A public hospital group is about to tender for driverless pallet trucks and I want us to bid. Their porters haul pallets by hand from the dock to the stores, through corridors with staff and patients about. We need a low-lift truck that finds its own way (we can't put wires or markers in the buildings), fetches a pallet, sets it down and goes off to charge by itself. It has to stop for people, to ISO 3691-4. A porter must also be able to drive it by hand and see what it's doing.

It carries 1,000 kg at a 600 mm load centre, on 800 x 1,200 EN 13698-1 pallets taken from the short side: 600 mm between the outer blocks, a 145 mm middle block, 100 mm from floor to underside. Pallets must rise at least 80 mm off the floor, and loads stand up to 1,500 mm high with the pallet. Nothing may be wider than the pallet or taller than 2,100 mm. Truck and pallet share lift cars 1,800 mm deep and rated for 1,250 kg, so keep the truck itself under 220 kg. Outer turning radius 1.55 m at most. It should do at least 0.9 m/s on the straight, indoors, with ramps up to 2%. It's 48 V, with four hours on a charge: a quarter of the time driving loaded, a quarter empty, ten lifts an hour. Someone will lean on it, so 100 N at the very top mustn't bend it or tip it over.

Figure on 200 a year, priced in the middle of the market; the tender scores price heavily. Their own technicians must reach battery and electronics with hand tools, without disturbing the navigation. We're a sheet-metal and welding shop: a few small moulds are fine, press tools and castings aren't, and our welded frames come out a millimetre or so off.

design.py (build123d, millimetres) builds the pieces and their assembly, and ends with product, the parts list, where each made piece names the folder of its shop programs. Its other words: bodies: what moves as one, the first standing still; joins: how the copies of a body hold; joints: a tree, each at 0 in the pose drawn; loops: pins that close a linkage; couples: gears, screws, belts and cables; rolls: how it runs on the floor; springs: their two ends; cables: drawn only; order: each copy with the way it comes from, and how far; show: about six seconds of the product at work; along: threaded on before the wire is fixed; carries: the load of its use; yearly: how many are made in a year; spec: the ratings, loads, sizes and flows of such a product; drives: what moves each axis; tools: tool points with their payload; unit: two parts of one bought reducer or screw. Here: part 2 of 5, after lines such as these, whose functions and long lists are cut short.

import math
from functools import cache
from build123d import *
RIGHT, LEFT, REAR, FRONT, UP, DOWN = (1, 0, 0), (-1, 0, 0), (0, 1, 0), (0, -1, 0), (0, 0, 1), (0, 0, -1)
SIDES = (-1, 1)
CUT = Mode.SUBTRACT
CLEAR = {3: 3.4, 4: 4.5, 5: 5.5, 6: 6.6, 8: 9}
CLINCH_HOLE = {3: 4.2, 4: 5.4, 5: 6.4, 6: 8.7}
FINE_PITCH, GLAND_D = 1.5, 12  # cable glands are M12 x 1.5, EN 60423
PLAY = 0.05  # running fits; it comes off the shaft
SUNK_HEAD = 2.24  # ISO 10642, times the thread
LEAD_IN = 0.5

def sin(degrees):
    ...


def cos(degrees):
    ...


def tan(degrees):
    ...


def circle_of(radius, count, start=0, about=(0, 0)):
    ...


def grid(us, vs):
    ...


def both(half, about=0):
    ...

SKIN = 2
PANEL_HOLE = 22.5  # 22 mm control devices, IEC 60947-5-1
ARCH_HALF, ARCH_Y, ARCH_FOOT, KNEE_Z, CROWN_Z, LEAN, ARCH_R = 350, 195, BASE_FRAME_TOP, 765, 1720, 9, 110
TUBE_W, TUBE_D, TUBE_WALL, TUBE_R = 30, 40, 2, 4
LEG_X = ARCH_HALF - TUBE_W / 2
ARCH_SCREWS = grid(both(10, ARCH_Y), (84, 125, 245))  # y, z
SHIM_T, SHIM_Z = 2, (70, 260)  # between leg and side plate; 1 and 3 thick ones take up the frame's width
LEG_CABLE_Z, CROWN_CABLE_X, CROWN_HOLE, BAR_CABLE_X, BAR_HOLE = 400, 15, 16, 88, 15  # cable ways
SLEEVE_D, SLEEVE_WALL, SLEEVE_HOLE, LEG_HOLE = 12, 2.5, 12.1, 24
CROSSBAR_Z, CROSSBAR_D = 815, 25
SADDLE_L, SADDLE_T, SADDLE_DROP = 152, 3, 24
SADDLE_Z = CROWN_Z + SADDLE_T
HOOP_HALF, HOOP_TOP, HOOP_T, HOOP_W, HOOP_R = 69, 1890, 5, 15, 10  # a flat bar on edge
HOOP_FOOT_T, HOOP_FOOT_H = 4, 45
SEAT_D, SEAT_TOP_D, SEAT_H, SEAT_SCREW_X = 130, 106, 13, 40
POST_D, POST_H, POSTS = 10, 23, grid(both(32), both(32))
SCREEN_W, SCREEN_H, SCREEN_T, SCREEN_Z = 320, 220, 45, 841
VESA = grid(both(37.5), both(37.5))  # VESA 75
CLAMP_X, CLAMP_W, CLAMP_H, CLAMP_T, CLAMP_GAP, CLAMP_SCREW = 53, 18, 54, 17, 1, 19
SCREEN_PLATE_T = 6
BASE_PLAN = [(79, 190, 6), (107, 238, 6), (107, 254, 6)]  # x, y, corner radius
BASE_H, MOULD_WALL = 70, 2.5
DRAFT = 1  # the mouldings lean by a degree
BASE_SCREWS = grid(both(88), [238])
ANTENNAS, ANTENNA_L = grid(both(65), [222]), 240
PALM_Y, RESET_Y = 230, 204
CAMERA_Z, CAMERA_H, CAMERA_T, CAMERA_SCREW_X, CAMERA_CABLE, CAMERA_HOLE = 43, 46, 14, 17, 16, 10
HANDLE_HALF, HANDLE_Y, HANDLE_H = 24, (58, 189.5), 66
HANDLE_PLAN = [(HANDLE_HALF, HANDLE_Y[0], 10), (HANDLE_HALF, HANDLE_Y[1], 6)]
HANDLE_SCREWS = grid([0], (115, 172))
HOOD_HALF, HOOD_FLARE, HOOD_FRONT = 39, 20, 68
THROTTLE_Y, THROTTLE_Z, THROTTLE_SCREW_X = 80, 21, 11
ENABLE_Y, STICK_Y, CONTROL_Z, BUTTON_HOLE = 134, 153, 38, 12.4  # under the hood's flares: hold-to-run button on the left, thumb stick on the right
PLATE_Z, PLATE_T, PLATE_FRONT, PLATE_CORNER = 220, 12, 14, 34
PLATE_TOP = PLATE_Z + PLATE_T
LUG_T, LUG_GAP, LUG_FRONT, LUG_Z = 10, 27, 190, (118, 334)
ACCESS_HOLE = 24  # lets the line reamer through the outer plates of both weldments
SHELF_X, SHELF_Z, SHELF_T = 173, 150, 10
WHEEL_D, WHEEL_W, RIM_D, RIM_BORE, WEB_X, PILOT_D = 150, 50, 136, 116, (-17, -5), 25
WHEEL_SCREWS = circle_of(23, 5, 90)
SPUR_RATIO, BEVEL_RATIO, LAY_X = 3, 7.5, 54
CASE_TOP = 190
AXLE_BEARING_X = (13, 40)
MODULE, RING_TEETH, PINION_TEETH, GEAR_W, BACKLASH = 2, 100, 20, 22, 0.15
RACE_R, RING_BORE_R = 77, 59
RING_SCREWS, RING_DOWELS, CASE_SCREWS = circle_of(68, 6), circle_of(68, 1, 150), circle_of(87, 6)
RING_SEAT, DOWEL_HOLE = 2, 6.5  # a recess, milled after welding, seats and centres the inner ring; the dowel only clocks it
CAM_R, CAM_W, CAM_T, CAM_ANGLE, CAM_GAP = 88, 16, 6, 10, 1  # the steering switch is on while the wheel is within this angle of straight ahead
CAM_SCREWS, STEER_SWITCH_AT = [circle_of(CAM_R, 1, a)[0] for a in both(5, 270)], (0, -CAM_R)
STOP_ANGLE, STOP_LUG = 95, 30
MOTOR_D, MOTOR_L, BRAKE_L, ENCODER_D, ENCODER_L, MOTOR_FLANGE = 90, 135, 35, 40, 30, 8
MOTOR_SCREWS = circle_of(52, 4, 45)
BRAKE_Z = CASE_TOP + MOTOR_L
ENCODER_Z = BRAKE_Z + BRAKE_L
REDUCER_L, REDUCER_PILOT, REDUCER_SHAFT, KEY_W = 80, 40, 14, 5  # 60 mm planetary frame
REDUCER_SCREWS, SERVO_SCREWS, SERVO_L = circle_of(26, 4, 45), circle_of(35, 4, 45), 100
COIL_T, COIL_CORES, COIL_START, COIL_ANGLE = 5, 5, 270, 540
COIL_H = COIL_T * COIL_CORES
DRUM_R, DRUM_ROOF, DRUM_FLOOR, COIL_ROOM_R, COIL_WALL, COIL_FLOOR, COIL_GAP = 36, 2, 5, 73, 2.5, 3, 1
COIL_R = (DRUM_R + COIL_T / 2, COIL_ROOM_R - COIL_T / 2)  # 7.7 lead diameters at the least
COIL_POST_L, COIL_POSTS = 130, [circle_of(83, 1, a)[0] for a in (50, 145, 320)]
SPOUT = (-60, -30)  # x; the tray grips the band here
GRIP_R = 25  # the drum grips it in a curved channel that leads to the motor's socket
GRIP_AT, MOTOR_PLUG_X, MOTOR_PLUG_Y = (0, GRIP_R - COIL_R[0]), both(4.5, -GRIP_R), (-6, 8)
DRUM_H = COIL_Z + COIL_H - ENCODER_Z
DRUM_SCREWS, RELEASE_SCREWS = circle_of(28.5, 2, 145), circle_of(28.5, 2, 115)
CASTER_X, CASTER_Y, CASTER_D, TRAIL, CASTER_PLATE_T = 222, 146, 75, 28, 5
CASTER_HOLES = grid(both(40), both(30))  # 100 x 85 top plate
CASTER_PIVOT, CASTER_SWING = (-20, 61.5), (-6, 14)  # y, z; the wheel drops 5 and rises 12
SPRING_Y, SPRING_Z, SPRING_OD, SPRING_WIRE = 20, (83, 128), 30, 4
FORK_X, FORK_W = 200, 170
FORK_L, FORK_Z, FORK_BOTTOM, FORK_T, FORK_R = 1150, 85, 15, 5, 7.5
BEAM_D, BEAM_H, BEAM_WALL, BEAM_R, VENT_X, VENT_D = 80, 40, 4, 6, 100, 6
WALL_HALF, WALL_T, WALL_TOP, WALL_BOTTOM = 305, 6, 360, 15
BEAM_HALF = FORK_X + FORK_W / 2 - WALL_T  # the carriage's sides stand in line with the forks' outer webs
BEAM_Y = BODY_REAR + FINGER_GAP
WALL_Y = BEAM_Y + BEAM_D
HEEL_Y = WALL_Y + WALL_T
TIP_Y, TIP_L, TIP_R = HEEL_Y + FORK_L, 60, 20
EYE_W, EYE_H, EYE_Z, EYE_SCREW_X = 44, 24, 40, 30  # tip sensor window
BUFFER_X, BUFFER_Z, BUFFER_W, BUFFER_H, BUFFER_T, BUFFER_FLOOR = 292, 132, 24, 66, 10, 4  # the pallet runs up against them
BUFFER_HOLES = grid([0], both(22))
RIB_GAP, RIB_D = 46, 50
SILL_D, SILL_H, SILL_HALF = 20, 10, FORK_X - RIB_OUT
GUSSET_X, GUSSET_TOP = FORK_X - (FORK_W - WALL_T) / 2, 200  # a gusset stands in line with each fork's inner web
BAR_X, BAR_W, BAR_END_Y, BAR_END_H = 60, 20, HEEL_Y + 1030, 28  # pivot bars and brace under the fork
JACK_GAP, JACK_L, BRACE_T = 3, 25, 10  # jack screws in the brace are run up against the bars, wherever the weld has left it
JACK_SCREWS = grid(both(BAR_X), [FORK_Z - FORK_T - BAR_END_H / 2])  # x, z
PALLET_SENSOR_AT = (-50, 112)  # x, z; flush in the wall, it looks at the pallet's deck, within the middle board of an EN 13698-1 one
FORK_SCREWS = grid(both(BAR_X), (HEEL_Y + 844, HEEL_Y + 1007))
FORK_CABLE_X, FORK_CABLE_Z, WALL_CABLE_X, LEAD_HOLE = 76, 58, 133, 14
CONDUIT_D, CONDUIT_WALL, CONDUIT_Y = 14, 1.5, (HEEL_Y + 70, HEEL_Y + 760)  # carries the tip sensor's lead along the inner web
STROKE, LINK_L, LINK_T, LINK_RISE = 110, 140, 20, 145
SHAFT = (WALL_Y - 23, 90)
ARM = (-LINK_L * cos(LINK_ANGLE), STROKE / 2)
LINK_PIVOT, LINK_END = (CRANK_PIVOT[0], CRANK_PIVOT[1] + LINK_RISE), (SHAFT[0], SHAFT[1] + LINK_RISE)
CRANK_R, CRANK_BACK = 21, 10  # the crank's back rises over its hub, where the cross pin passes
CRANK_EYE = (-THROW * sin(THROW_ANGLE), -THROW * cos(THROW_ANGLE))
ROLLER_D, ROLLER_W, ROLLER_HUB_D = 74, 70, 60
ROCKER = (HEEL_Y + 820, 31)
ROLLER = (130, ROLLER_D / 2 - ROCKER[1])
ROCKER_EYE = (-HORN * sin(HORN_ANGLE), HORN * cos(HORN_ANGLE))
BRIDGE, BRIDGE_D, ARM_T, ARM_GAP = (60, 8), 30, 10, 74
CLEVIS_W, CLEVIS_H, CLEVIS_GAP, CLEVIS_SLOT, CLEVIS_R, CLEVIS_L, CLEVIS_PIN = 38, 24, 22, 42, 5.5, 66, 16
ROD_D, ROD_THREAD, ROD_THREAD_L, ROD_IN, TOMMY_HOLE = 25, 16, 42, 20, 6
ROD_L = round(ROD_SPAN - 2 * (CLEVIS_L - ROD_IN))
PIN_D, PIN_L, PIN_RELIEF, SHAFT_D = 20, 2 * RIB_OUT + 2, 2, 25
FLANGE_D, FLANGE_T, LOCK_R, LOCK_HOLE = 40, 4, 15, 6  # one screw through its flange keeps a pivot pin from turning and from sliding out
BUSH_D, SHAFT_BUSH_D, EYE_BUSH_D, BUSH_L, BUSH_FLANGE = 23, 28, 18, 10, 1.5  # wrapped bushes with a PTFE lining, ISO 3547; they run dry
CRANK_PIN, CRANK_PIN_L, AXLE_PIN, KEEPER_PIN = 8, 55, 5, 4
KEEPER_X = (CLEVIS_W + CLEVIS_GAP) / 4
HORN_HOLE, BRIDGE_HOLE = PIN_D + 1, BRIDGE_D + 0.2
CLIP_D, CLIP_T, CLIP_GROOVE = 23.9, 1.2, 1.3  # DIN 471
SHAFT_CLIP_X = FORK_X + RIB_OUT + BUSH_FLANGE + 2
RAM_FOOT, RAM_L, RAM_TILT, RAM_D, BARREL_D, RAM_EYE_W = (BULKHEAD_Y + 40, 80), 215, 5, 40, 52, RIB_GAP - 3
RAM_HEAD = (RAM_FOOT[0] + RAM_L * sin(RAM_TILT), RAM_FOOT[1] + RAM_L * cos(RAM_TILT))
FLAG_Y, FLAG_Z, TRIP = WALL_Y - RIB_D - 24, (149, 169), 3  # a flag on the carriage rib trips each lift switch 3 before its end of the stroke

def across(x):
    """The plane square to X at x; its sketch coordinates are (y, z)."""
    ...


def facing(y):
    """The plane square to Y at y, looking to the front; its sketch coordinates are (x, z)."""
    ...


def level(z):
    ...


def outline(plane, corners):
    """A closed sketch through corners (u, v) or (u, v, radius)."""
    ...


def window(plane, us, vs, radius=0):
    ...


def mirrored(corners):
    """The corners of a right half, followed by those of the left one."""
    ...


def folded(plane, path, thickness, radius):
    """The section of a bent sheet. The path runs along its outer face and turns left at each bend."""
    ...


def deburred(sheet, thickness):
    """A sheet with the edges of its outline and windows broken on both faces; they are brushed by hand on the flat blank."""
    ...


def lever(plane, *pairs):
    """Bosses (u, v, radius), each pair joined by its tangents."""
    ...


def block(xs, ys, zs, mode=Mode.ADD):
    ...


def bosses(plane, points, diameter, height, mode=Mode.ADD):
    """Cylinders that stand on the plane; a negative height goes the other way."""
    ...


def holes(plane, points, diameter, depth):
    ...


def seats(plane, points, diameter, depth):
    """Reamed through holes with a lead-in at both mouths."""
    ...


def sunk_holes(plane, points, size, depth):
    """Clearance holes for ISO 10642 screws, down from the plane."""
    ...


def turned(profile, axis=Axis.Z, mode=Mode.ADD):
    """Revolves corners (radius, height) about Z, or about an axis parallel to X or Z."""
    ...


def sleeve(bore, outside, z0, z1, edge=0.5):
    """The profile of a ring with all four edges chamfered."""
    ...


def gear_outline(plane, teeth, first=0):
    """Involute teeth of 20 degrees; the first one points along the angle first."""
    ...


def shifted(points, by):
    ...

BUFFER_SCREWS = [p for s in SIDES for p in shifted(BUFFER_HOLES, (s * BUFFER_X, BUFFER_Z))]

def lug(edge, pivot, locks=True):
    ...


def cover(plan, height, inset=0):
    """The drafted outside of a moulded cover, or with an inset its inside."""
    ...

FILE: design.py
def hollow_cover(plan, height, screws):
    """Each screw runs down a tube that stands on the lid."""
    roof = height - MOULD_WALL
    with BuildPart() as part:
        add(cover(plan, height))
        add(cover(plan, height, MOULD_WALL), mode=CUT)
        for x, y in screws:
            turned([(4.1, 0), (5.4, 0), (6.1, roof, 0.8), (7, roof), (7, roof + 1), (3.4, roof + 1)], Axis((x, y, 0), UP))
        holes(level(roof), screws, CLEAR[5], MOULD_WALL)
    return part.part


def antenna_base_moulding():
    roof = level(BASE_H - MOULD_WALL)
    with BuildPart() as part:
        add(hollow_cover(BASE_PLAN, BASE_H, BASE_SCREWS))
        holes(roof, ANTENNAS, 8.4, MOULD_WALL)
        holes(roof, [(0, PALM_Y)], PANEL_HOLE, MOULD_WALL)
        holes(roof, [(0, RESET_Y)], BUTTON_HOLE, MOULD_WALL)
    return part.part


CAMERA_FACE = Pos(0, BASE_PLAN[2][1] - CAMERA_Z * tan(DRAFT), CAMERA_Z) * Rot(DRAFT - 90, 0, 0)


def make_antenna_base():
    with BuildPart() as part:
        add(antenna_base_moulding())
        holes(Plane(CAMERA_FACE), grid(both(CAMERA_SCREW_X), [0]), CLEAR[3], -MOULD_WALL)
        holes(Plane(CAMERA_FACE), [(0, CAMERA_CABLE)], CAMERA_HOLE, -MOULD_WALL)
    return part.part


def throttle_notch():
    """The handle drops over the throttle's shaft; the flanks lean by over 3 degrees, and the mould parts on them."""
    return lever(across(0), ((THROTTLE_Y, 0, 6.2), (THROTTLE_Y, THROTTLE_Z, 5)))


def handle_moulding():
    with BuildPart() as part:
        add(hollow_cover(HANDLE_PLAN, HANDLE_H, HANDLE_SCREWS))
        extrude(throttle_notch(), HANDLE_HALF, both=True, mode=CUT)
    return part.part


CONTROL_FACES = [Pos(s * (HANDLE_HALF - CONTROL_Z * tan(DRAFT)), y, CONTROL_Z) * Rot(0, s * (90 - DRAFT), 0) for s, y in zip(SIDES, (ENABLE_Y, STICK_Y))]


def make_handle():
    with BuildPart() as part:
        add(handle_moulding())
        for face in CONTROL_FACES:
            holes(Plane(face), [(0, 0)], BUTTON_HOLE, -MOULD_WALL - 0.5)
    return part.part


def make_handle_hood():
    with BuildPart() as part:
        path = mirrored([(HOOD_HALF + HOOD_FLARE, SKIN - HOOD_FLARE), (HOOD_HALF, SKIN)])
        extrude(folded(facing(HOOD_FRONT), path, SKIN, SKIN), HOOD_FRONT - HANDLE_Y[1])
        fillet([e for e in part.edges() if abs(e.length - SKIN) < 0.01 and e.center().Z < -HOOD_FLARE / 2], 8)
        holes(level(0), HANDLE_SCREWS, CLEAR[5], SKIN)
    return part.part


# ---------------------------------------------------------------- arch


def leg_x(z):
    return LEG_X - (z - KNEE_Z) * tan(LEAN)


ARCH_PATH = mirrored([(LEG_X, ARCH_FOOT), (LEG_X, KNEE_Z), (leg_x(CROWN_Z - TUBE_W / 2), CROWN_Z - TUBE_W / 2)])
CROSSBAR_HALF = leg_x(CROSSBAR_Z) - TUBE_W / 2 / cos(LEAN)
ARCH_PORTS = [  # through one wall, for cables and the saddle's nuts: mouth, direction, diameter
    ((ARCH_HALF - TUBE_W, 0, LEG_CABLE_Z), RIGHT, LEG_HOLE),
    ((CROSSBAR_HALF, 0, CROSSBAR_Z), (cos(LEAN), 0, sin(LEAN)), 19),
    ((CROWN_CABLE_X, 0, CROWN_Z), DOWN, CROWN_HOLE),
    *[((x, 0, CROWN_Z), DOWN, 13) for x in both(SEAT_SCREW_X)],
]


def make_arch():
    with BuildPart() as part:
        with BuildLine(Plane.XZ) as centre:
            FilletPolyline(*ARCH_PATH, radius=ARCH_R)
        with BuildSketch(Plane((LEG_X, 0, ARCH_FOOT))):
            RectangleRounded(TUBE_W, TUBE_D, TUBE_R)
            RectangleRounded(TUBE_W - 2 * TUBE_WALL, TUBE_D - 2 * TUBE_WALL, TUBE_R - TUBE_WALL, mode=CUT)
        sweep(path=centre.wire())
        for s in SIDES:
            holes(across(s * ARCH_HALF), shifted(ARCH_SCREWS, (-ARCH_Y, 0)), SLEEVE_HOLE, -s * TUBE_W)
        for mouth, way, diameter in ARCH_PORTS:
            holes(Plane(mouth, z_dir=way), [(0, 0)], diameter, TUBE_WALL)
    return part.part


def make_arch_sleeve():
    """Welded through the leg and dressed flush, it takes the screw's force."""
    with BuildPart() as part:
        with BuildSketch():
            Circle(SLEEVE_D / 2)
            Circle(SLEEVE_D / 2 - SLEEVE_WALL, mode=CUT)
        extrude(amount=TUBE_W)
    return part.part


def make_leg_shim():
    with BuildPart() as part:
        extrude(window(across(-SHIM_T / 2), both(TUBE_D / 2, ARCH_Y), SHIM_Z, 3), SHIM_T)
        holes(across(-SHIM_T / 2), ARCH_SCREWS, CLEAR[6], SHIM_T)
    return part.part


def make_crossbar():
    r, lean = CROSSBAR_D / 2 + 1, (CROSSBAR_D / 2 + 1) * tan(LEAN)
    with BuildPart() as part:
        with BuildSketch(Plane.YZ):
            Circle(CROSSBAR_D / 2)
            Circle(CROSSBAR_D / 2 - TUBE_WALL, mode=CUT)
        extrude(amount=CROSSBAR_HALF + 5, both=True)
        extrude(outline(facing(0), mirrored([(CROSSBAR_HALF + lean, -r), (CROSSBAR_HALF - lean, r)])), r, both=True, mode=Mode.INTERSECT)
        holes(level(0), [(BAR_CABLE_X, 0)], BAR_HOLE, -r)
    return part.part


def make_saddle():
    half = TUBE_D / 2 + SADDLE_T + 0.25
    with BuildPart() as part:
        extrude(folded(across(0), mirrored([(half, -SADDLE_DROP), (half, SADDLE_T)]), SADDLE_T, SADDLE_T), SADDLE_L / 2, both=True)
        holes(level(0), [(CROWN_CABLE_X, 0)], CROWN_HOLE, SADDLE_T)
        holes(level(0), grid(both(SEAT_SCREW_X), [0]), CLINCH_HOLE[6], SADDLE_T)
    return part.part


HOOP_H = HOOP_TOP - HOOP_T / 2 - SADDLE_Z


def make_lidar_guard():
    with BuildPart() as part:
        with BuildLine(Plane.XZ) as centre:
            FilletPolyline(*mirrored([(HOOP_HALF, 0), (HOOP_HALF, HOOP_H)]), radius=HOOP_R)
        with BuildSketch(Plane((HOOP_HALF, 0, 0))):
            Rectangle(HOOP_T, HOOP_W)
        sweep(path=centre.wire())
    return part.part


def make_guard_foot():
    with BuildPart() as part:
        block(both(HOOP_FOOT_T / 2), both(HOOP_W / 2), (0, HOOP_FOOT_H))
    return part.part


SEAT_PROFILE = [(0, 0), (SEAT_D / 2, 0), (SEAT_D / 2, 5), (SEAT_TOP_D / 2, SEAT_H), (0, SEAT_H)]


def make_lidar_seat():
    with BuildPart() as part:
        turned(SEAT_PROFILE)
        holes(level(0), POSTS, CLEAR[5], SEAT_H)
        holes(level(0), [(CROWN_CABLE_X, 0)], CROWN_HOLE, SEAT_H)
        sunk_holes(level(SEAT_H), grid(both(SEAT_SCREW_X), [0]), 6, SEAT_H)
    return part.part


def ring(profile):
    with BuildPart() as part:
        turned(profile)
    return part.part


def make_lidar_post():
    return ring([(CLEAR[5] / 2, 0), (POST_D / 2, 0), (POST_D / 2, POST_H - 0.3), (POST_D / 2 - 0.3, POST_H), (CLEAR[5] / 2, POST_H)])


CLAMP_SCREWS = grid(both(CLAMP_X), both(CLAMP_SCREW, CROSSBAR_Z - SCREEN_Z))


def make_screen_plate():
    with BuildPart() as part:
        extrude(window(level(0), both(CLAMP_X + 12), (-56, 50), 10), SCREEN_PLATE_T)
        holes(level(0), VESA, CLEAR[4], SCREEN_PLATE_T)
        holes(level(0), CLAMP_SCREWS, 5, SCREEN_PLATE_T)
        holes(level(0), [(0, 0)], 50, SCREEN_PLATE_T)
    return part.part


def make_clamp_half():
    """Two of them close on the crossbar, with a gap left for the screws to draw."""
    with BuildPart() as part:
        with BuildSketch():
            add(outline(Plane.XY, mirrored([(CLAMP_H / 2, CLAMP_GAP), (CLAMP_H / 2, CLAMP_T, 3)])))
            Circle(CROSSBAR_D / 2, mode=CUT)
        extrude(amount=CLAMP_W / 2, both=True)
        holes(facing(0), grid(both(CLAMP_SCREW), [0]), CLEAR[5], -CLAMP_T)
    return part.part


# ---------------------------------------------------------------- wheels and steering

HUB_PROFILE = [(PILOT_D / 2 + 0.5, WEB_X[0]), (RIM_BORE / 2, WEB_X[0]), (RIM_BORE / 2, -WHEEL_W / 2), (RIM_D / 2, -WHEEL_W / 2), (RIM_D / 2, WHEEL_W / 2), (RIM_BORE / 2, WHEEL_W / 2),
               (RIM_BORE / 2, WEB_X[1]), (PILOT_D / 2 + 0.5, WEB_X[1]), (PILOT_D / 2, WEB_X[1] - 0.5), (PILOT_D / 2, WEB_X[0] + 0.5)]


def make_wheel_hub():
    with BuildPart() as part:
        turned(HUB_PROFILE)
        holes(level(WEB_X[0]), WHEEL_SCREWS, CLEAR[8], WEB_X[1] - WEB_X[0])
    return part.part


def tyre(bore, outside, width):
    """Crowned by one degree to each side of the mould's parting."""
    edge = outside / 2 - width / 2 * tan(1)
    return ring([(bore / 2, -width / 2), (edge, -width / 2, 2), (outside / 2, 0), (edge, width / 2, 2), (bore / 2, width / 2)])


def make_drive_tyre():
    return tyre(RIM_D, WHEEL_D, WHEEL_W)


BEARING_D, BEARING_W = 47, 14  # 6204


def make_roller_hub():
    seat, end = (BEARING_D - 0.02) / 2, ROLLER_W / 2  # N7: the outer ring turns under the load
    half = [(ROLLER_HUB_D / 2, end), (seat + LEAD_IN, end), (seat, end - LEAD_IN), (seat, end - BEARING_W), (20.5, end - BEARING_W)]
    return ring(half + [(r, -z) for r, z in reversed(half)])


def make_roller_tyre():
    return tyre(ROLLER_HUB_D, ROLLER_D, ROLLER_W)


def make_roller_spacer():
    return ring(sleeve(20.5, 27, *both(ROLLER_W / 2 - BEARING_W), 0.3))


ROLLER_WASHER_T = (ARM_GAP - ROLLER_W) / 2 - 0.5


def make_roller_washer():
    return ring([(10.25, 0), (14, 0), (14, ROLLER_WASHER_T), (10.25, ROLLER_WASHER_T)])


def plain_pin(diameter, half):
    r = diameter / 2
    return [(0, -half), (r - 1, -half), (r, 1 - half), (r, half - 1), (r - 1, half), (0, half)]


ARM_X = (ARM_GAP + ARM_T) / 2
AXLE_PROFILE = plain_pin(PIN_D - 0.02, ARM_GAP / 2 + ARM_T)


def make_roller_axle():
    with BuildPart() as part:
        turned(AXLE_PROFILE)
        holes(facing(-PIN_D / 2), grid([0], both(ARM_X)), AXLE_PIN, -PIN_D)
    return part.part


KEYWAY_TO = REDUCER_SHAFT / 2 + 2.3  # DIN 6885 key, 5 x 5


def make_steering_pinion():
    with BuildPart() as part:
        extrude(gear_outline(level(0), PINION_TEETH), GEAR_W, UP)
        seats(level(0), [(0, 0)], REDUCER_SHAFT, GEAR_W)
        block((0, KEYWAY_TO), both(KEY_W / 2), (0, GEAR_W), CUT)
    return part.part


def make_steering_cam():
    """The steering axis is the origin. Beside the cam, the gear ring lies more than three sensing ranges under the switch."""
    with BuildPart() as part:
        with BuildSketch():
            Circle(CAM_R + CAM_W / 2)
            Circle(CAM_R - CAM_W / 2, mode=CUT)
            Polygon((0, 0), *[circle_of(2 * CAM_R, 1, a)[0] for a in both(CAM_ANGLE, 270)], align=None, mode=Mode.INTERSECT)
        extrude(amount=CAM_T)
        sunk_holes(level(CAM_T), CAM_SCREWS, 4, CAM_T)
    return part.part


def make_cable_drum():
    """Turns with the motor. It is pressed down over the band's inner end, and its roof closes the tray."""
    roof, bore = DRUM_H + COIL_GAP, ENCODER_D / 2 + 0.5
    with BuildPart() as part:
        turned([(bore + LEAD_IN, 0), (DRUM_R, 0), (DRUM_R, roof), (COIL_ROOM_R - COIL_GAP, roof), (COIL_ROOM_R - COIL_GAP, roof + DRUM_ROOF), (bore, roof + DRUM_ROOF), (bore, LEAD_IN)])
        with BuildSketch():
            with Locations(GRIP_AT):
                Circle(GRIP_R + COIL_T / 2)
                Circle(GRIP_R - COIL_T / 2, mode=CUT)
                Rectangle(DRUM_R, DRUM_R, align=Align.MAX, mode=Mode.INTERSECT)
            add(window(Plane.XY, both(COIL_T / 2, -GRIP_R), (GRIP_AT[1], 0)))
            add(window(Plane.XY, (MOTOR_PLUG_X[0] - 0.5, 0), (MOTOR_PLUG_Y[0] - 0.5, MOTOR_PLUG_Y[1] + 0.5)))
            add(window(Plane.XY, (-DRUM_R, 3 - GRIP_R), (-DRUM_R, GRIP_AT[1] - 7.5)))  # blunts the channel's outer lip
        extrude(amount=DRUM_H + 0.5, mode=CUT)
        holes(level(0), RELEASE_SCREWS, 11, roof + DRUM_ROOF)
        holes(level(0), DRUM_SCREWS, CLEAR[4], DRUM_FLOOR)
        holes(level(DRUM_FLOOR), DRUM_SCREWS, 10, roof)
    return part.part


def make_cable_tray():
    """Stands on the frame. The band slides on its floor and leaves through the spout."""
    outside, top = COIL_ROOM_R + COIL_WALL, COIL_FLOOR + COIL_H + COIL_GAP + DRUM_ROOF
    with BuildPart() as part:
        bosses(level(0), [(0, 0)], 2 * outside, top)
        block((SPOUT[0], 0), both(COIL_T / 2 + COIL_WALL, COIL_R[1]), (0, top))
        extrude(lever(level(0), *[((0, 0, 50), (*p, 7)) for p in COIL_POSTS]), COIL_FLOOR)
        holes(level(COIL_FLOOR), [(0, 0)], 2 * COIL_ROOM_R, top)
        holes(level(0), [(0, 0)], 2 * (DRUM_R + COIL_GAP), COIL_FLOOR)
        block((SPOUT[0], 0), both(COIL_T / 2, COIL_R[1]), (COIL_FLOOR, top), CUT)
        block((SPOUT[1], 0), (DRUM_R, COIL_R[1]), (COIL_FLOOR, top), CUT)
        holes(level(0), COIL_POSTS, CLEAR[5], COIL_FLOOR)
    return part.part


# ---------------------------------------------------------------- fork frame

BEAM_Z = WALL_TOP - BEAM_H
UNDER_FORK = FORK_Z - FORK_T


def make_fork_wall():
    notch = both(RIB_GAP / 2, FORK_X)
    with BuildPart() as part:
        edge = [(notch[0], WALL_BOTTOM), (notch[0], UNDER_FORK - 1, 6), (notch[1], UNDER_FORK - 1, 6), (notch[1], WALL_BOTTOM), (WALL_HALF, WALL_BOTTOM), (WALL_HALF, WALL_TOP)]
        extrude(outline(facing(0), mirrored(edge)), -WALL_T)
        holes(facing(0), grid(both(WALL_CABLE_X), [FORK_CABLE_Z]), GLAND_D, -WALL_T)
        holes(facing(0), BUFFER_SCREWS, 6, -WALL_T)
        holes(facing(0), [PALLET_SENSOR_AT], 12, -WALL_T)
    return part.part


def make_carriage_side():
    side = across(-WALL_T / 2)
    with BuildPart() as part:
        extrude(outline(side, [(BEAM_Y + 36, WALL_BOTTOM, 6), (WALL_Y, WALL_BOTTOM), (WALL_Y, WALL_TOP), (BEAM_Y, WALL_TOP, 4), (BEAM_Y, 50, 6)]), WALL_T)
        holes(side, [SHAFT], SHAFT_BUSH_D + 4, WALL_T)
        holes(side, [LINK_END, RAM_HEAD], ACCESS_HOLE, WALL_T)
    return part.part


def make_top_beam():
    with BuildPart() as part:
        with BuildSketch(Plane.YZ):
            RectangleRounded(BEAM_D, BEAM_H, BEAM_R)
            RectangleRounded(BEAM_D - 2 * BEAM_WALL, BEAM_H - 2 * BEAM_WALL, BEAM_R - BEAM_WALL, mode=CUT)
        extrude(amount=BEAM_HALF, both=True)
        holes(level(0), grid(both(VENT_X), [0]), VENT_D, -BEAM_H)  # vents for welding
    return part.part


def make_wall_sill():
    """Stiffens the wall's lower edge against the push rods' thrust."""
    with BuildPart() as part:
        block(both(SILL_HALF), both(SILL_D / 2), both(SILL_H / 2))
    return part.part


def make_heel_gusset():
    """Stands on the sill and backs the wall where the fork's inner web pulls on it; the line reamer and the cross shaft pass through it."""
    front, foot, side = WALL_Y - RIB_D, WALL_BOTTOM + SILL_H, across(-WALL_T / 2)
    low, high = both(24, SHAFT[1])
    with BuildPart() as part:
        edge = [(WALL_Y - SILL_D, foot), (WALL_Y, foot), (WALL_Y, GUSSET_TOP), (WALL_Y - 8, GUSSET_TOP, 3), (front, high, 20), (front, low, 20)]
        extrude(outline(side, edge), WALL_T)
        holes(side, [SHAFT], SHAFT_BUSH_D + 4, WALL_T)
    return part.part

def make_carriage_rib():
    front = WALL_Y - RIB_D
    flag = [(front, FLAG_Z[1], 3), (FLAG_Y, FLAG_Z[1], 2), (FLAG_Y, FLAG_Z[0], 2), (front, FLAG_Z[0], 3)]
    with BuildPart() as part:
        add(lug([(front, 62, 25), (WALL_Y - SILL_D, WALL_BOTTOM), (WALL_Y, WALL_BOTTOM), (WALL_Y, BEAM_Z), (front, BEAM_Z), *flag], LINK_END))
        seats(across(-LUG_T / 2), [SHAFT], SHAFT_BUSH_D, LUG_T)
    return part.part


def make_ram_lug():
    return lug([(BEAM_Y, BEAM_Z), (BEAM_Y, 272, 16), (WALL_Y, 262), (WALL_Y, BEAM_Z)], RAM_HEAD)


def fork_sheet():
    """Its heel is the origin."""
    half, webs, flat = FORK_W / 2, FORK_L - TIP_L, FORK_W / 2 - FORK_T - FORK_R
    with BuildPart() as part:
        extrude(folded(facing(0), mirrored([(half, FORK_BOTTOM), (half, FORK_Z)]), FORK_T, FORK_R), -webs)
        extrude(outline(level(UNDER_FORK), mirrored([(flat, webs), (flat, webs + FORK_T), (half, webs + FORK_T), (half, FORK_L, TIP_R)])), FORK_T)
        sunk_holes(level(FORK_Z), shifted(FORK_SCREWS, (0, -HEEL_Y)), 6, FORK_T)
    return part.part


def make_fork():
    return deburred(fork_sheet(), FORK_T)


def make_fork_tip():
    half = FORK_W / 2
    with BuildPart() as part:
        extrude(folded(level(FORK_BOTTOM), mirrored([(half, -TIP_L), (half, 0)]), FORK_T, TIP_R - FORK_T), UNDER_FORK - FORK_BOTTOM)
        extrude(window(facing(0), both(EYE_W / 2), both(EYE_H / 2, EYE_Z), 3), FORK_T, mode=CUT)
        sunk_holes(Plane((0, 0, EYE_Z), x_dir=LEFT, z_dir=REAR), grid(both(EYE_SCREW_X), [0]), 4, FORK_T)
    return part.part


def make_fork_brace():
    """Its jack screws take the push rod's thrust from the pivot bars; the notches pass the tip sensor's lead."""
    half = FORK_W / 2 - FORK_T
    with BuildPart() as part:
        edge = [(half, FORK_BOTTOM + 5), (half, FORK_CABLE_Z - 8), (half - FORK_R, FORK_CABLE_Z - 8), (half - FORK_R, UNDER_FORK)]
        extrude(outline(facing(0), mirrored(edge)), -BRACE_T)
        holes(facing(0), JACK_SCREWS, 10, -BRACE_T)
    return part.part


def make_fork_conduit():
    with BuildPart() as part:
        with BuildSketch(facing(CONDUIT_Y[1])):
            Circle(CONDUIT_D / 2)
            Circle(CONDUIT_D / 2 - CONDUIT_WALL, mode=CUT)
        extrude(amount=CONDUIT_Y[1] - CONDUIT_Y[0])
    return part.part


def make_pivot_bar():
    y, z = ROCKER
    with BuildPart() as part:
        edge = [(y - 22, UNDER_FORK), (y - 22, z - 17, 14), (y + 24, z - 17, 14), (y + 70, UNDER_FORK - BAR_END_H, 10), (BAR_END_Y, UNDER_FORK - BAR_END_H), (BAR_END_Y, UNDER_FORK)]
        extrude(outline(across(-BAR_W / 2), edge), BAR_W)
        seats(across(-BAR_W / 2), [ROCKER], PIN_D, BAR_W)
        holes(level(0), [(0, y)], AXLE_PIN, UNDER_FORK)
        for _, screw_y in FORK_SCREWS[:2]:
            turned([(0, 0), (3, 0), (3, -14), (2.5, -14), (2.5, -17), (0, -18.5)], Axis((0, screw_y, UNDER_FORK), UP), CUT)
    return part.part


# ---------------------------------------------------------------- lift linkage


def make_crank():
    """The cross shaft's axis is the origin."""
    hub, knee, pivot, side = (0, 0, CRANK_R), (-20, 0, CRANK_R), (*ARM, CRANK_R), across(-LINK_T / 2)
    back, neck = [(y, CRANK_BACK, r) for y, _, r in (hub, knee)]
    with BuildPart() as part:
        extrude(lever(side, (hub, knee), (knee, pivot), (hub, back), (back, neck), (neck, pivot), (hub, (*CRANK_EYE, 17))), LINK_T)
        seats(side, [(0, 0)], SHAFT_D, LINK_T)
        seats(side, [ARM], BUSH_D, LINK_T)
        seats(side, [CRANK_EYE], EYE_BUSH_D, LINK_T)
        holes(level(CRANK_R + CRANK_BACK), [(0, 0)], CRANK_PIN, -70)
    return part.part


def make_guide_link():
    with BuildPart() as part:
        extrude(lever(across(-LINK_T / 2), ((0, 0, 20), (LINK_L, 0, 20))), LINK_T)
        seats(across(-LINK_T / 2), [(0, 0), (LINK_L, 0)], BUSH_D, LINK_T)
    return part.part


def make_cross_shaft():
    r, groove, end = (SHAFT_D - PLAY) / 2, CLIP_D / 2, SHAFT_CLIP_X + 5
    half = [(0, end), (r - 1, end), (r, end - 1), (r, SHAFT_CLIP_X + CLIP_GROOVE), (groove, SHAFT_CLIP_X + CLIP_GROOVE), (groove, SHAFT_CLIP_X), (r, SHAFT_CLIP_X)]
    with BuildPart() as part:
        turned(half + [(a, -z) for a, z in reversed(half)])
        holes(facing(-r), grid([0], both(FORK_X)), CRANK_PIN, -SHAFT_D)
    return part.part


def make_pivot_pin():
    """The flange's bearing face is the origin; the relief under it lets the grinding wheel run out."""
    r, rim = (PIN_D - PLAY) / 2, FLANGE_D / 2
    with BuildPart() as part:
        turned([(0, -FLANGE_T), (rim - 0.5, -FLANGE_T), (rim, 0.5 - FLANGE_T), (rim, 0), (r - 0.5, 0), (r - 0.5, PIN_RELIEF), (r, PIN_RELIEF), (r, PIN_L - 1), (r - 1, PIN_L), (0, PIN_L)])
        holes(level(0), [(LOCK_R, 0)], LOCK_HOLE, -FLANGE_T)
    return part.part


def make_rocker_pin():
    with BuildPart() as part:
        turned(plain_pin(PIN_D - PLAY, FORK_W / 2 - FORK_T - 2))
        holes(facing(-PIN_D / 2), [(0, BAR_X)], AXLE_PIN, -PIN_D)
    return part.part


def make_clevis():
    """The pin's axis is the origin, and the rod screws in from +y."""
    with BuildPart() as part:
        with BuildSketch(Plane.YZ):
            Circle(CLEVIS_H / 2)
            Rectangle(CLEVIS_L, CLEVIS_H, align=(Align.MIN, Align.CENTER))
        extrude(amount=CLEVIS_W / 2, both=True)
        seats(across(-CLEVIS_W / 2), [(0, 0)], CLEVIS_PIN, CLEVIS_W)
        extrude(outline(level(0), mirrored([(CLEVIS_GAP / 2, -CLEVIS_H), (CLEVIS_GAP / 2, CLEVIS_SLOT, CLEVIS_R)])), CLEVIS_H, both=True, mode=CUT)
        holes(facing(CLEVIS_L), [(0, 0)], ROD_THREAD, CLEVIS_L - CLEVIS_SLOT + 2)
        holes(level(CLEVIS_H / 2), [(KEEPER_X, 0)], KEEPER_PIN, -CLEVIS_H)
    return part.part


def make_fine_clevis():
    """The same piece, tapped with the fine pitch."""
    return make_clevis()


def make_clevis_pin():
    with BuildPart() as part:
        turned(plain_pin(CLEVIS_PIN - PLAY, CLEVIS_W / 2))
        holes(facing(-CLEVIS_PIN / 2), [(0, KEEPER_X)], KEEPER_PIN, -CLEVIS_PIN)
    return part.part


def make_push_rod():
    """Coarse thread in front (-z), fine at the rear: a turn by its tommy hole changes the length by 0.5 and levels the fork."""
    r, end = ROD_THREAD / 2, ROD_L / 2
    half = [(0, end), (r - 1.5, end), (r, end - 1.5), (r, end - ROD_THREAD_L), (ROD_D / 2, end - ROD_THREAD_L - 3)]
    with BuildPart() as part:
        turned(half + [(a, -z) for a, z in reversed(half)])
        holes(facing(-ROD_D / 2), [(0, end - ROD_THREAD_L - 20)], TOMMY_HOLE, -ROD_D)
    return part.part


def make_rocker_arm():
    """The rocker's pivot is the origin."""
    side = across(-ARM_T / 2)
    with BuildPart() as part:
        extrude(lever(side, ((0, 0, 18), (*BRIDGE, 23)), ((*BRIDGE, 23), (*ROLLER, 19))), ARM_T)
        seats(side, [(0, 0)], BUSH_D, ARM_T)
        seats(side, [ROLLER], PIN_D, ARM_T)
        holes(level(ROLLER[1] - 25), [(0, ROLLER[0])], AXLE_PIN, 50)
    return part.part


def make_rocker_horn():
    side, eye, hub, boss = across(-LINK_T / 2), (*ROCKER_EYE, 14), (0, 0, 17), (*BRIDGE, 24)
    with BuildPart() as part:
        extrude(lever(side, (eye, hub), (eye, boss), (hub, boss)), LINK_T)
        seats(side, [ROCKER_EYE], EYE_BUSH_D, LINK_T)
        holes(side, [(0, 0)], HORN_HOLE, LINK_T)
        holes(side, [BRIDGE], BRIDGE_HOLE, LINK_T)
    return part.part


def make_rocker_bridge():
    with BuildPart() as part:
        Cylinder(BRIDGE_D / 2, ARM_GAP)
    return part.part


# ---------------------------------------------------------------- standard parts


def socket(top, across_flats, depth):
    with BuildSketch(level(top)) as hexagon:
        RegularPolygon(across_flats / 2, 6, major_radius=False)
    extrude(hexagon.sketch, -depth, mode=CUT)


def shank(size, length):
    return [(0, -length), (size / 2 - 0.5, -length), (size / 2, 0.5 - length)]


@cache
def cap_screw(size, length):
    r = {3: 5.5, 4: 7, 5: 8.5, 6: 10, 8: 13}[size] / 2
    with BuildPart() as part:
        turned(shank(size, length) + [(size / 2, 0), (r, 0), (r, 0.9 * size), (r - 0.1 * size, size), (0, size)])
        socket(size, {3: 2.5, 4: 3, 5: 4, 6: 5, 8: 6}[size], 0.55 * size)
    return part.part


@cache
def button_screw(size, length):
    r, k = {3: 5.7, 4: 7.6, 5: 9.5, 6: 10.5}[size] / 2, 0.55 * size
    with BuildPart() as part:
        turned(shank(size, length) + [(size / 2, 0), (r, 0), (r, 0.2 * k), (0.75 * r, 0.75 * k), (0.48 * r, k), (0, k)])
        socket(k, {3: 2, 4: 2.5, 5: 3, 6: 4}[size], 0.6 * k)
    return part.part


@cache
def sunk_screw(size, length):
    with BuildPart() as part:
        turned(shank(size, length) + [(size / 2, -0.62 * size), (SUNK_HEAD * size / 2, 0), (0, 0)])
        socket(0, {4: 2.5, 5: 3, 6: 4}[size], 0.4 * size)
    return part.part


def set_screw(size, length):
    with BuildPart() as part:
        turned([(0, -length), (0.35 * size, -length), (size / 2, 0.15 * size - length), (size / 2, 0), (0, 0)])
        socket(0, size / 2, 0.6 * size)
    return part.part


@cache
def nut(size, across_flats, height):
    with BuildPart() as part:
        with BuildSketch():
            RegularPolygon(across_flats / 2, 6, major_radius=False)
            Circle(size / 2, mode=CUT)
        extrude(amount=height)
    return part.part


def tube(bore, outside, z0, z1):
    return ring([(bore / 2, z0), (outside / 2, z0), (outside / 2, z1), (bore / 2, z1)])


def clinch_nut(size):
    (r, height), neck = {4: (3.95, 2), 5: (4.35, 2), 6: (5.5, 4)}[size], CLINCH_HOLE[size] / 2
    return ring([(size / 2, -0.9), (neck, -0.9), (neck, 0), (r, 0), (r, height), (size / 2, height)])


def lock_nut(size):
    across_flats, low, high = {3: (5.5, 2.4, 4), 4: (7, 3.2, 5)}[size]
    with BuildPart() as part:
        add(nut(size, across_flats, low))
        turned([(size / 2, low), (0.47 * across_flats, low), (0.4 * across_flats, high), (size / 2, high)])
    return part.part


def gland(size):
    with BuildPart() as part:
        add(nut(size, 15, 3.5))
        turned([(3.25, -8), (size / 2, -8), (size / 2, 5.5), (8.35, 5.5), (8.35, 16), (size / 2, 22), (3.25, 22)])
    return part.part


def dowel(size, length):
    r, edge = size / 2, size / 10
    return ring([(0, 0), (r - edge, 0), (r, edge), (r, length - edge), (r - edge, length), (0, length)])


def spring_pin(size, length):
    r, bore = size / 2, 0.3 * size
    with BuildPart() as part:
        turned([(bore, 0), (r - 0.3, 0), (r, 1.5), (r, length - 1.5), (r - 0.3, length), (bore, length)])
        block((0, r), both(0.3), (0, length), CUT)
    return part.part


def grommet(bore, hole, wall):
    half = [(bore / 2, wall / 2 + 2), (hole / 2 + 1.5, wall / 2 + 2, 1), (hole / 2 + 1.5, wall / 2), (hole / 2, wall / 2)]
    return ring(half + [(c[0], -c[1], *c[2:]) for c in reversed(half)])


def cable_bush(bore, hole, length):
    return ring([(bore / 2, -2), (hole / 2 + 2, -2), (hole / 2 + 2, 0), (hole / 2, 0), (hole / 2, length), (bore / 2, length)])


def flanged_bush(bore, seat):
    """The flange's bearing face is the origin, and the seat points to +z."""
    a, b, rim = bore / 2, seat / 2, bore / 2 + 5
    return ring([(a + 1, -BUSH_FLANGE), (rim, -BUSH_FLANGE), (rim, 0), (b, 0), (b, BUSH_L - 0.5), (b - 0.3, BUSH_L), (a, BUSH_L), (a, 1 - BUSH_FLANGE)])


def ring_lug():
    """Its barrel points to -x."""
    with BuildPart() as part:
        extrude(lever(level(0), ((0, 0, 5), (-10, 0, 2.5))), 1)
        holes(level(0), [(0, 0)], 5.3, 1)
        bosses(across(-9), [(0, 3)], 6, -11)
    return part.part


def circlip():
    r = CLIP_D / 2
    with BuildPart() as part:
        with BuildSketch():
            with Locations((0, -0.5)):
                Circle(r + 2.3)
            with Locations((-3, r + 1.2), (3, r + 1.2)):
                Circle(2.2)
                Circle(0.7, mode=CUT)
            Circle(r, mode=CUT)
            Rectangle(2.4, SHAFT_D, align=(Align.CENTER, Align.MIN), mode=CUT)
        extrude(amount=CLIP_T)
    return part.part


def hex_standoff(size, length):
    with BuildPart() as part:
        add(nut(size, size + 3, length))
        bosses(level(-8), [(0, 0)], size, length - 4)
    return part.part


def pallet_buffer():
    with BuildPart() as part:
        extrude(window(facing(0), both(BUFFER_W / 2), both(BUFFER_H / 2), 3), -BUFFER_T)
        fillet(part.edges().group_by(Axis.Y)[-1], 2)
        holes(facing(0), BUFFER_HOLES, CLEAR[6], -BUFFER_T)
        holes(facing(BUFFER_FLOOR), BUFFER_HOLES, 13, -BUFFER_T)
    return part.part


# ---------------------------------------------------------------- bought drive units

SPUR_Z = (161, 175)
SPUR_R = LAY_X / (1 + SPUR_RATIO)
CROWN_R = 52.5
RING_TOP, SEAT_Z = CASE_TOP + GEAR_W, PLATE_Z + RING_SEAT
AXLE_BEARING, AXLE_SEAL, RAM_SEAL = (PILOT_D, 52, 16.25), (PILOT_D, 40, 4), (RAM_D, 47, 6)  # bore, outside, width; the axle's are 30205 tapered rollers, back to back
TRACTION_BEARING, STEERING_BEARING = (20, 42, 12), (15, 32, 9)  # 6004, 6002
AXLE_SEAL_X, RAM_SEAL_Z = 9, (168, 178)
TRACTION_BEARING_Z, STEERING_BEARING_Z = (CASE_TOP + 3, BRAKE_Z - 15), (3, 66)


def fitted(sizes):
    """A bearing or seal inside a bought unit."""
    return tube(*sizes[:2], 0, sizes[2])


def gearbox_case():
    z = WHEEL_D / 2
    with BuildPart() as part:
        turned([(0, CASE_TOP - 10), (95, CASE_TOP - 10), (95, CASE_TOP), (RACE_R, CASE_TOP), (RACE_R, CASE_TOP + 2), (RING_BORE_R + 1, CASE_TOP + 2), (RING_BORE_R + 1, CASE_TOP), (0, CASE_TOP)])
        extrude(lever(level(156), ((0, 0, 50), (LAY_X, 0, 45))), 24)
        extrude(lever(across(31), ((0, z, 59), (0, 148, 36))), 47)
        bosses(across(9), [(0, z)], 72, 22)
        bosses(across(78), [(0, z)], 84, 3)
        with BuildSketch(level(CASE_TOP)):  # stop lug
            Polygon((0, 0), *[(70 * cos(a), 70 * sin(a)) for a in both(STOP_LUG / 2, 180)], align=None)
            Circle(RING_BORE_R - 1, mode=Mode.INTERSECT)
            Circle(MOTOR_D / 2 + 2, mode=CUT)
        extrude(amount=PLATE_TOP - CASE_TOP)
        extrude(lever(level(SPUR_Z[0] - 0.2), ((0, 0, SPUR_R + 2), (LAY_X, 0, LAY_X - SPUR_R + 1.5))), SPUR_Z[1] - SPUR_Z[0] + 0.4, mode=CUT)
        holes(level(110), [(LAY_X, 0)], 16.1, 72)
        holes(level(SPUR_Z[1]), [(0, 0)], 24.1, CASE_TOP - SPUR_Z[1])
        holes(level(CASE_TOP), [(0, 0)], 50, -3)
        holes(across(AXLE_SEAL_X), [(0, z)], *AXLE_SEAL[1:])
        holes(across(13), [(0, z)], 44, 44)
        holes(across(57), [(0, z)], 2 * CROWN_R + 3, 16)
        for x in AXLE_BEARING_X:
            holes(across(x), [(0, z)], *AXLE_BEARING[1:])
        holes(level(CASE_TOP), CASE_SCREWS, 8, -13)
        holes(level(CASE_TOP), MOTOR_SCREWS, 5, -11)
    return part.part


def gearbox_input():
    with BuildPart() as part:
        bosses(level(SPUR_Z[0]), [(0, 0)], 2 * SPUR_R - 0.4, SPUR_Z[1] - SPUR_Z[0])
        bosses(level(SPUR_Z[0]), [(0, 0)], 24, 25)
        holes(level(SPUR_Z[0] + 1), [(0, 0)], 16, 24)
        block((0, 10.3), both(KEY_W / 2), (SPUR_Z[0] + 1, CASE_TOP), CUT)
    return part.part


def gearbox_layshaft():
    z, r = WHEEL_D / 2, LAY_X - SPUR_R - 0.2
    bevel = [(reach / BEVEL_RATIO - 0.2, z + reach) for reach in (CROWN_R - 15, CROWN_R)]
    return ring([(0, bevel[0][1]), *bevel, (8, 131), (8, SPUR_Z[0]), (r, SPUR_Z[0]), (r, SPUR_Z[1]), (8, SPUR_Z[1]), (8, 181.5), (0, 181.5)])


def gearbox_axle():
    x, r = WEB_X[1], (PILOT_D - PLAY) / 2
    crown = [(reach, LAY_X + reach / BEVEL_RATIO + 0.2) for reach in (CROWN_R - 15, CROWN_R)]
    with BuildPart() as part:
        turned([(0, x - 10), (r - 1, x - 10), (r, x - 9), (r, x), (31, x), (31, 8.8), (r, 8.8), (r, 57.2), (24, 57.2), *crown, (CROWN_R, 71), (0, 71)])
        holes(level(x), WHEEL_SCREWS, 8, 11)
    return part.part


def slewing_inner():
    r = RACE_R - PLAY
    with BuildPart() as part:
        turned([(RING_BORE_R, CASE_TOP + 3), (r, CASE_TOP + 3), (r, 196), (r + 3, 199), (r, 202), (r, SEAT_Z - LEAD_IN), (r - LEAD_IN, SEAT_Z), (RING_BORE_R, SEAT_Z)])
        holes(level(SEAT_Z), RING_SCREWS, 8, -18)
        holes(level(SEAT_Z), RING_DOWELS, 6, -10)
    return part.part


def slewing_outer():
    with BuildPart() as part:
        extrude(gear_outline(level(CASE_TOP), RING_TEETH, 180 / RING_TEETH), GEAR_W, UP)
        turned([(0, CASE_TOP), (RACE_R, CASE_TOP), (RACE_R, 195.9), (RACE_R + 3.1, 199), (RACE_R, 202.1), (RACE_R, RING_TOP), (0, RING_TOP)], mode=CUT)
        holes(level(CASE_TOP), CASE_SCREWS, CLEAR[8], GEAR_W)
        holes(level(RING_TOP), CASE_SCREWS, 14, -9)
        holes(level(RING_TOP), CAM_SCREWS, 4, -9)
    return part.part


def traction_stator():
    with BuildPart() as part:
        bosses(level(CASE_TOP), [(0, 0)], MOTOR_D, MOTOR_L)
        bosses(level(CASE_TOP), [(0, 0)], 50 - PLAY, -2.8)
        extrude(lever(level(CASE_TOP), *[((0, 0, 25), (*p, 6)) for p in MOTOR_SCREWS]), MOTOR_FLANGE)
        for k in range(6):
            turned([(MOTOR_D / 2 - 2, z := CASE_TOP + 52 + 12 * k), (MOTOR_D / 2, z), (MOTOR_D / 2, z + 5), (MOTOR_D / 2 - 2, z + 5)], mode=CUT)
        holes(level(CASE_TOP - 3), [(0, 0)], 20.1, MOTOR_L + 3)
        holes(level(CASE_TOP + 15), [(0, 0)], 57, MOTOR_L - 30)
        for z in TRACTION_BEARING_Z:
            holes(level(z), [(0, 0)], *TRACTION_BEARING[1:])
        holes(level(CASE_TOP), MOTOR_SCREWS, CLEAR[5], MOTOR_FLANGE)
    return part.part


def traction_rotor():
    """With the brake's disc and the encoder's."""
    low, core, disc, code = SPUR_Z[0] + 2, (CASE_TOP + 15.2, BRAKE_Z - 15.2), BRAKE_Z + 6, ENCODER_Z + 8
    r = (TRACTION_BEARING[0] - PLAY) / 2
    with BuildPart() as part:
        turned([(0, low), (8, low), (8, CASE_TOP - 3), (r, CASE_TOP - 3), (r, core[0]), (28, core[0]), (28, core[1]), (r, core[1]), (r, disc), (36, disc), (36, disc + 6), (6, disc + 6),
                (6, code), (15, code), (15, code + 2), (0, code + 2)])
        block((0, 10), both(KEY_W / 2), (low + 2, low + 20))
    return part.part


def traction_brake():
    with BuildPart() as part:
        turned([(11, BRAKE_Z), (MOTOR_D / 2 - 1, BRAKE_Z), (MOTOR_D / 2 - 1, ENCODER_Z), (7, ENCODER_Z), (7, BRAKE_Z + 12.3), (38, BRAKE_Z + 12.3), (38, BRAKE_Z + 5.7), (11, BRAKE_Z + 5.7)])
        block(MOTOR_PLUG_X, MOTOR_PLUG_Y, (ENCODER_Z, ENCODER_Z + DRUM_H - COIL_T))  # socket for the three phases and the brake
        bosses(level(ENCODER_Z), RELEASE_SCREWS, 9, 4)  # turned in, these screws release the brake by hand
        holes(level(ENCODER_Z), DRUM_SCREWS, 4, -9)
    return part.part


def traction_encoder():
    r, top = ENCODER_D / 2, ENCODER_Z + ENCODER_L
    with BuildPart() as part:
        turned([(7, ENCODER_Z), (r, ENCODER_Z), (r, top, 1), (0, top), (0, top - 10), (r - 3, top - 10), (r - 3, ENCODER_Z + 4), (7, ENCODER_Z + 4)])
        block((MOTOR_PLUG_X[0], 0), MOTOR_PLUG_Y, (top - COIL_T, top))  # socket
    return part.part


PINION_SEAT = (CASE_TOP - PLATE_TOP + 0.5, RING_TOP - PLATE_TOP)


def reducer_case():
    with BuildPart() as part:
        bosses(level(0), [(0, 0)], 60, REDUCER_L - 20)
        extrude(window(level(REDUCER_L - 20), both(30), both(30), 4), 20)
        bosses(level(0), [(0, 0)], REDUCER_PILOT - PLAY, -3)
        turned([(0, -3), (9.05, -3), (9.05, 12), (22, 12), (22, 52), (10.05, 52), (10.05, REDUCER_L - 3), (25, REDUCER_L - 3), (25, REDUCER_L), (0, REDUCER_L)], mode=CUT)
        holes(level(0), REDUCER_SCREWS, 5, 10)
        holes(level(REDUCER_L), SERVO_SCREWS, 5, -11)
    return part.part


def reducer_output():
    (low, shoulder), r = PINION_SEAT, (REDUCER_SHAFT - 0.02) / 2
    with BuildPart() as part:
        turned([(0, low), (r - 0.5, low), (r, low + 0.5), (r, shoulder), (9, shoulder), (9, 12.2), (21.5, 12.2), (21.5, 34), (0, 34)])
        block((3, KEYWAY_TO - 0.3), both(KEY_W / 2), (low + 2, shoulder - 2))
        holes(level(low), [(0, 0)], 5, 13)
    return part.part


def reducer_sun():
    with BuildPart() as part:
        turned([(0, 34.3), (12, 34.3), (12, 51.8), (10, 51.8), (10, REDUCER_L - 4), (5.5, REDUCER_L - 4), (5.5, 54), (0, 54)])
        block((0, 7.3), both(2), (54, REDUCER_L), CUT)
    return part.part


def steering_stator():
    with BuildPart() as part:
        extrude(window(level(0), both(30), both(30), 4), SERVO_L - 20)
        for x, y in SERVO_SCREWS:
            extrude(window(level(6), sorted((x * 0.76, x * 1.3)), sorted((y * 0.76, y * 1.3)), 4), SERVO_L, mode=CUT)
        bosses(level(SERVO_L - 20), [(0, 0)], 50, 20)  # absolute encoder
        bosses(level(SERVO_L), grid([0], both(12)), 12, 6)
        bosses(level(0), [(0, 0)], 50 - PLAY, -2.8)
        holes(level(-3), [(0, 0)], 15.1, 80)
        for z in STEERING_BEARING_Z:
            holes(level(z), [(0, 0)], *STEERING_BEARING[1:])
        holes(level(12), [(0, 0)], 33, 54)
        holes(level(0), SERVO_SCREWS, CLEAR[5], 6)
    return part.part


def steering_rotor():
    r = (STEERING_BEARING[0] - PLAY) / 2
    with BuildPart() as part:
        turned([(0, -25), (5.5, -25), (5.5, -3), (r, -3), (r, 12.2), (16, 12.2), (16, 65.8), (r, 65.8), (r, 76), (0, 76)])
        block((0, 7), both(2), (-23, -7))
    return part.part


CASTER_UNDER, CASTER_RACE = SHELF_Z - CASTER_PLATE_T, 140
CASTER_AXLE = (TRAIL, CASTER_D / 2)
CASTER_STOP = [circle_of(24, 1, 90 - swing, CASTER_PIVOT)[0] for swing in (CASTER_SWING[0], 0, CASTER_SWING[1])]  # a cross pin in a slot ends the swing


def caster_plate():
    with BuildPart() as part:
        extrude(window(level(CASTER_UNDER), both(50), both(42.5), 8), CASTER_PLATE_T)
        turned([(0, 130), (12, 130), (12, 133), (7, 133), (7, CASTER_RACE), (36, CASTER_RACE), (36, CASTER_UNDER), (0, CASTER_UNDER)])
        holes(level(CASTER_UNDER), CASTER_HOLES, CLEAR[8], CASTER_PLATE_T)
    return part.part


def caster_fork():
    (y, z), head = CASTER_PIVOT, SPRING_Z[1]
    with BuildPart() as part:
        turned([(0, head), (40, head), (40, CASTER_RACE - 0.1), (7.05, CASTER_RACE - 0.1), (7.05, 133.1), (12.5, 133.1), (12.5, 129.5), (0, 129.5)])
        for x in (-24, 20.2):
            extrude(outline(across(x), [(y - 11, head), (y - 11, z - 11, 10), (y + 11, z - 11, 10), (y + 11, 95, 10), (SPRING_Y, head)]), 3.8)
        bosses(across(-26), [CASTER_PIVOT], 10, 52)
        bosses(across(-24), [CASTER_STOP[1]], 8, 48)
        bosses(level(head), [(0, SPRING_Y)], SPRING_OD - 2 * SPRING_WIRE - 1, -6)
    return part.part


def caster_arm():
    (y, z), seat = CASTER_PIVOT, SPRING_Z[0]
    with BuildPart() as part:
        for x in (-20, 16.2):
            with BuildSketch(across(x)):
                add(outline(Plane.XY, [(y - 13, 97, 6), (y - 11, z - 8, 9), (TRAIL - 2, 26, 9), (TRAIL + 12, 28, 9), (TRAIL + 10, seat), (0, seat), (y + 14, 97, 5)]))
                SlotArc(ThreePointArc(*CASTER_STOP), 8.05, mode=CUT)
            extrude(amount=3.8)
        block(both(20), both(SPRING_OD / 2 + 2, SPRING_Y), (seat - 4, seat))
        bosses(level(seat), [(0, SPRING_Y)], SPRING_OD - 2 * SPRING_WIRE - 1, 6)
        bosses(across(-24), [CASTER_AXLE], 12, 48)
        holes(across(-20), [CASTER_PIVOT], 10.1, 40)
    return part.part


def caster_spring():
    return tube(SPRING_OD - 2 * SPRING_WIRE, SPRING_OD, *SPRING_Z)


def caster_wheel():
    r = CASTER_D / 2
    half = [(6.05, 16), (13, 16), (15, 10), (r - 11, 10), (r - 9, 15), (r, 15, 5)]
    return ring(half + [(c[0], -c[1], *c[2:]) for c in reversed(half)])


def cylinder_barrel():
    with BuildPart() as part:
        turned([(0, 12), (15, 12), (18, 24), (BARREL_D / 2, 24), (BARREL_D / 2, 186, 2), (RAM_D / 2 + 0.05, 186), (RAM_D / 2 + 0.05, 46 + STROKE), (22.05, 46 + STROKE), (22.05, 36), (0, 36)])
        bosses(across(-RAM_EYE_W / 2), [(0, 0)], 36, RAM_EYE_W)
        holes(across(-RAM_EYE_W / 2), [(0, 0)], PIN_D, RAM_EYE_W)
        for z in RAM_SEAL_Z:
            holes(level(z), [(0, 0)], *RAM_SEAL[1:])
        bosses(across(23), [(0, 34)], 18, 17)  # G1/4 port with a burst valve
    return part.part
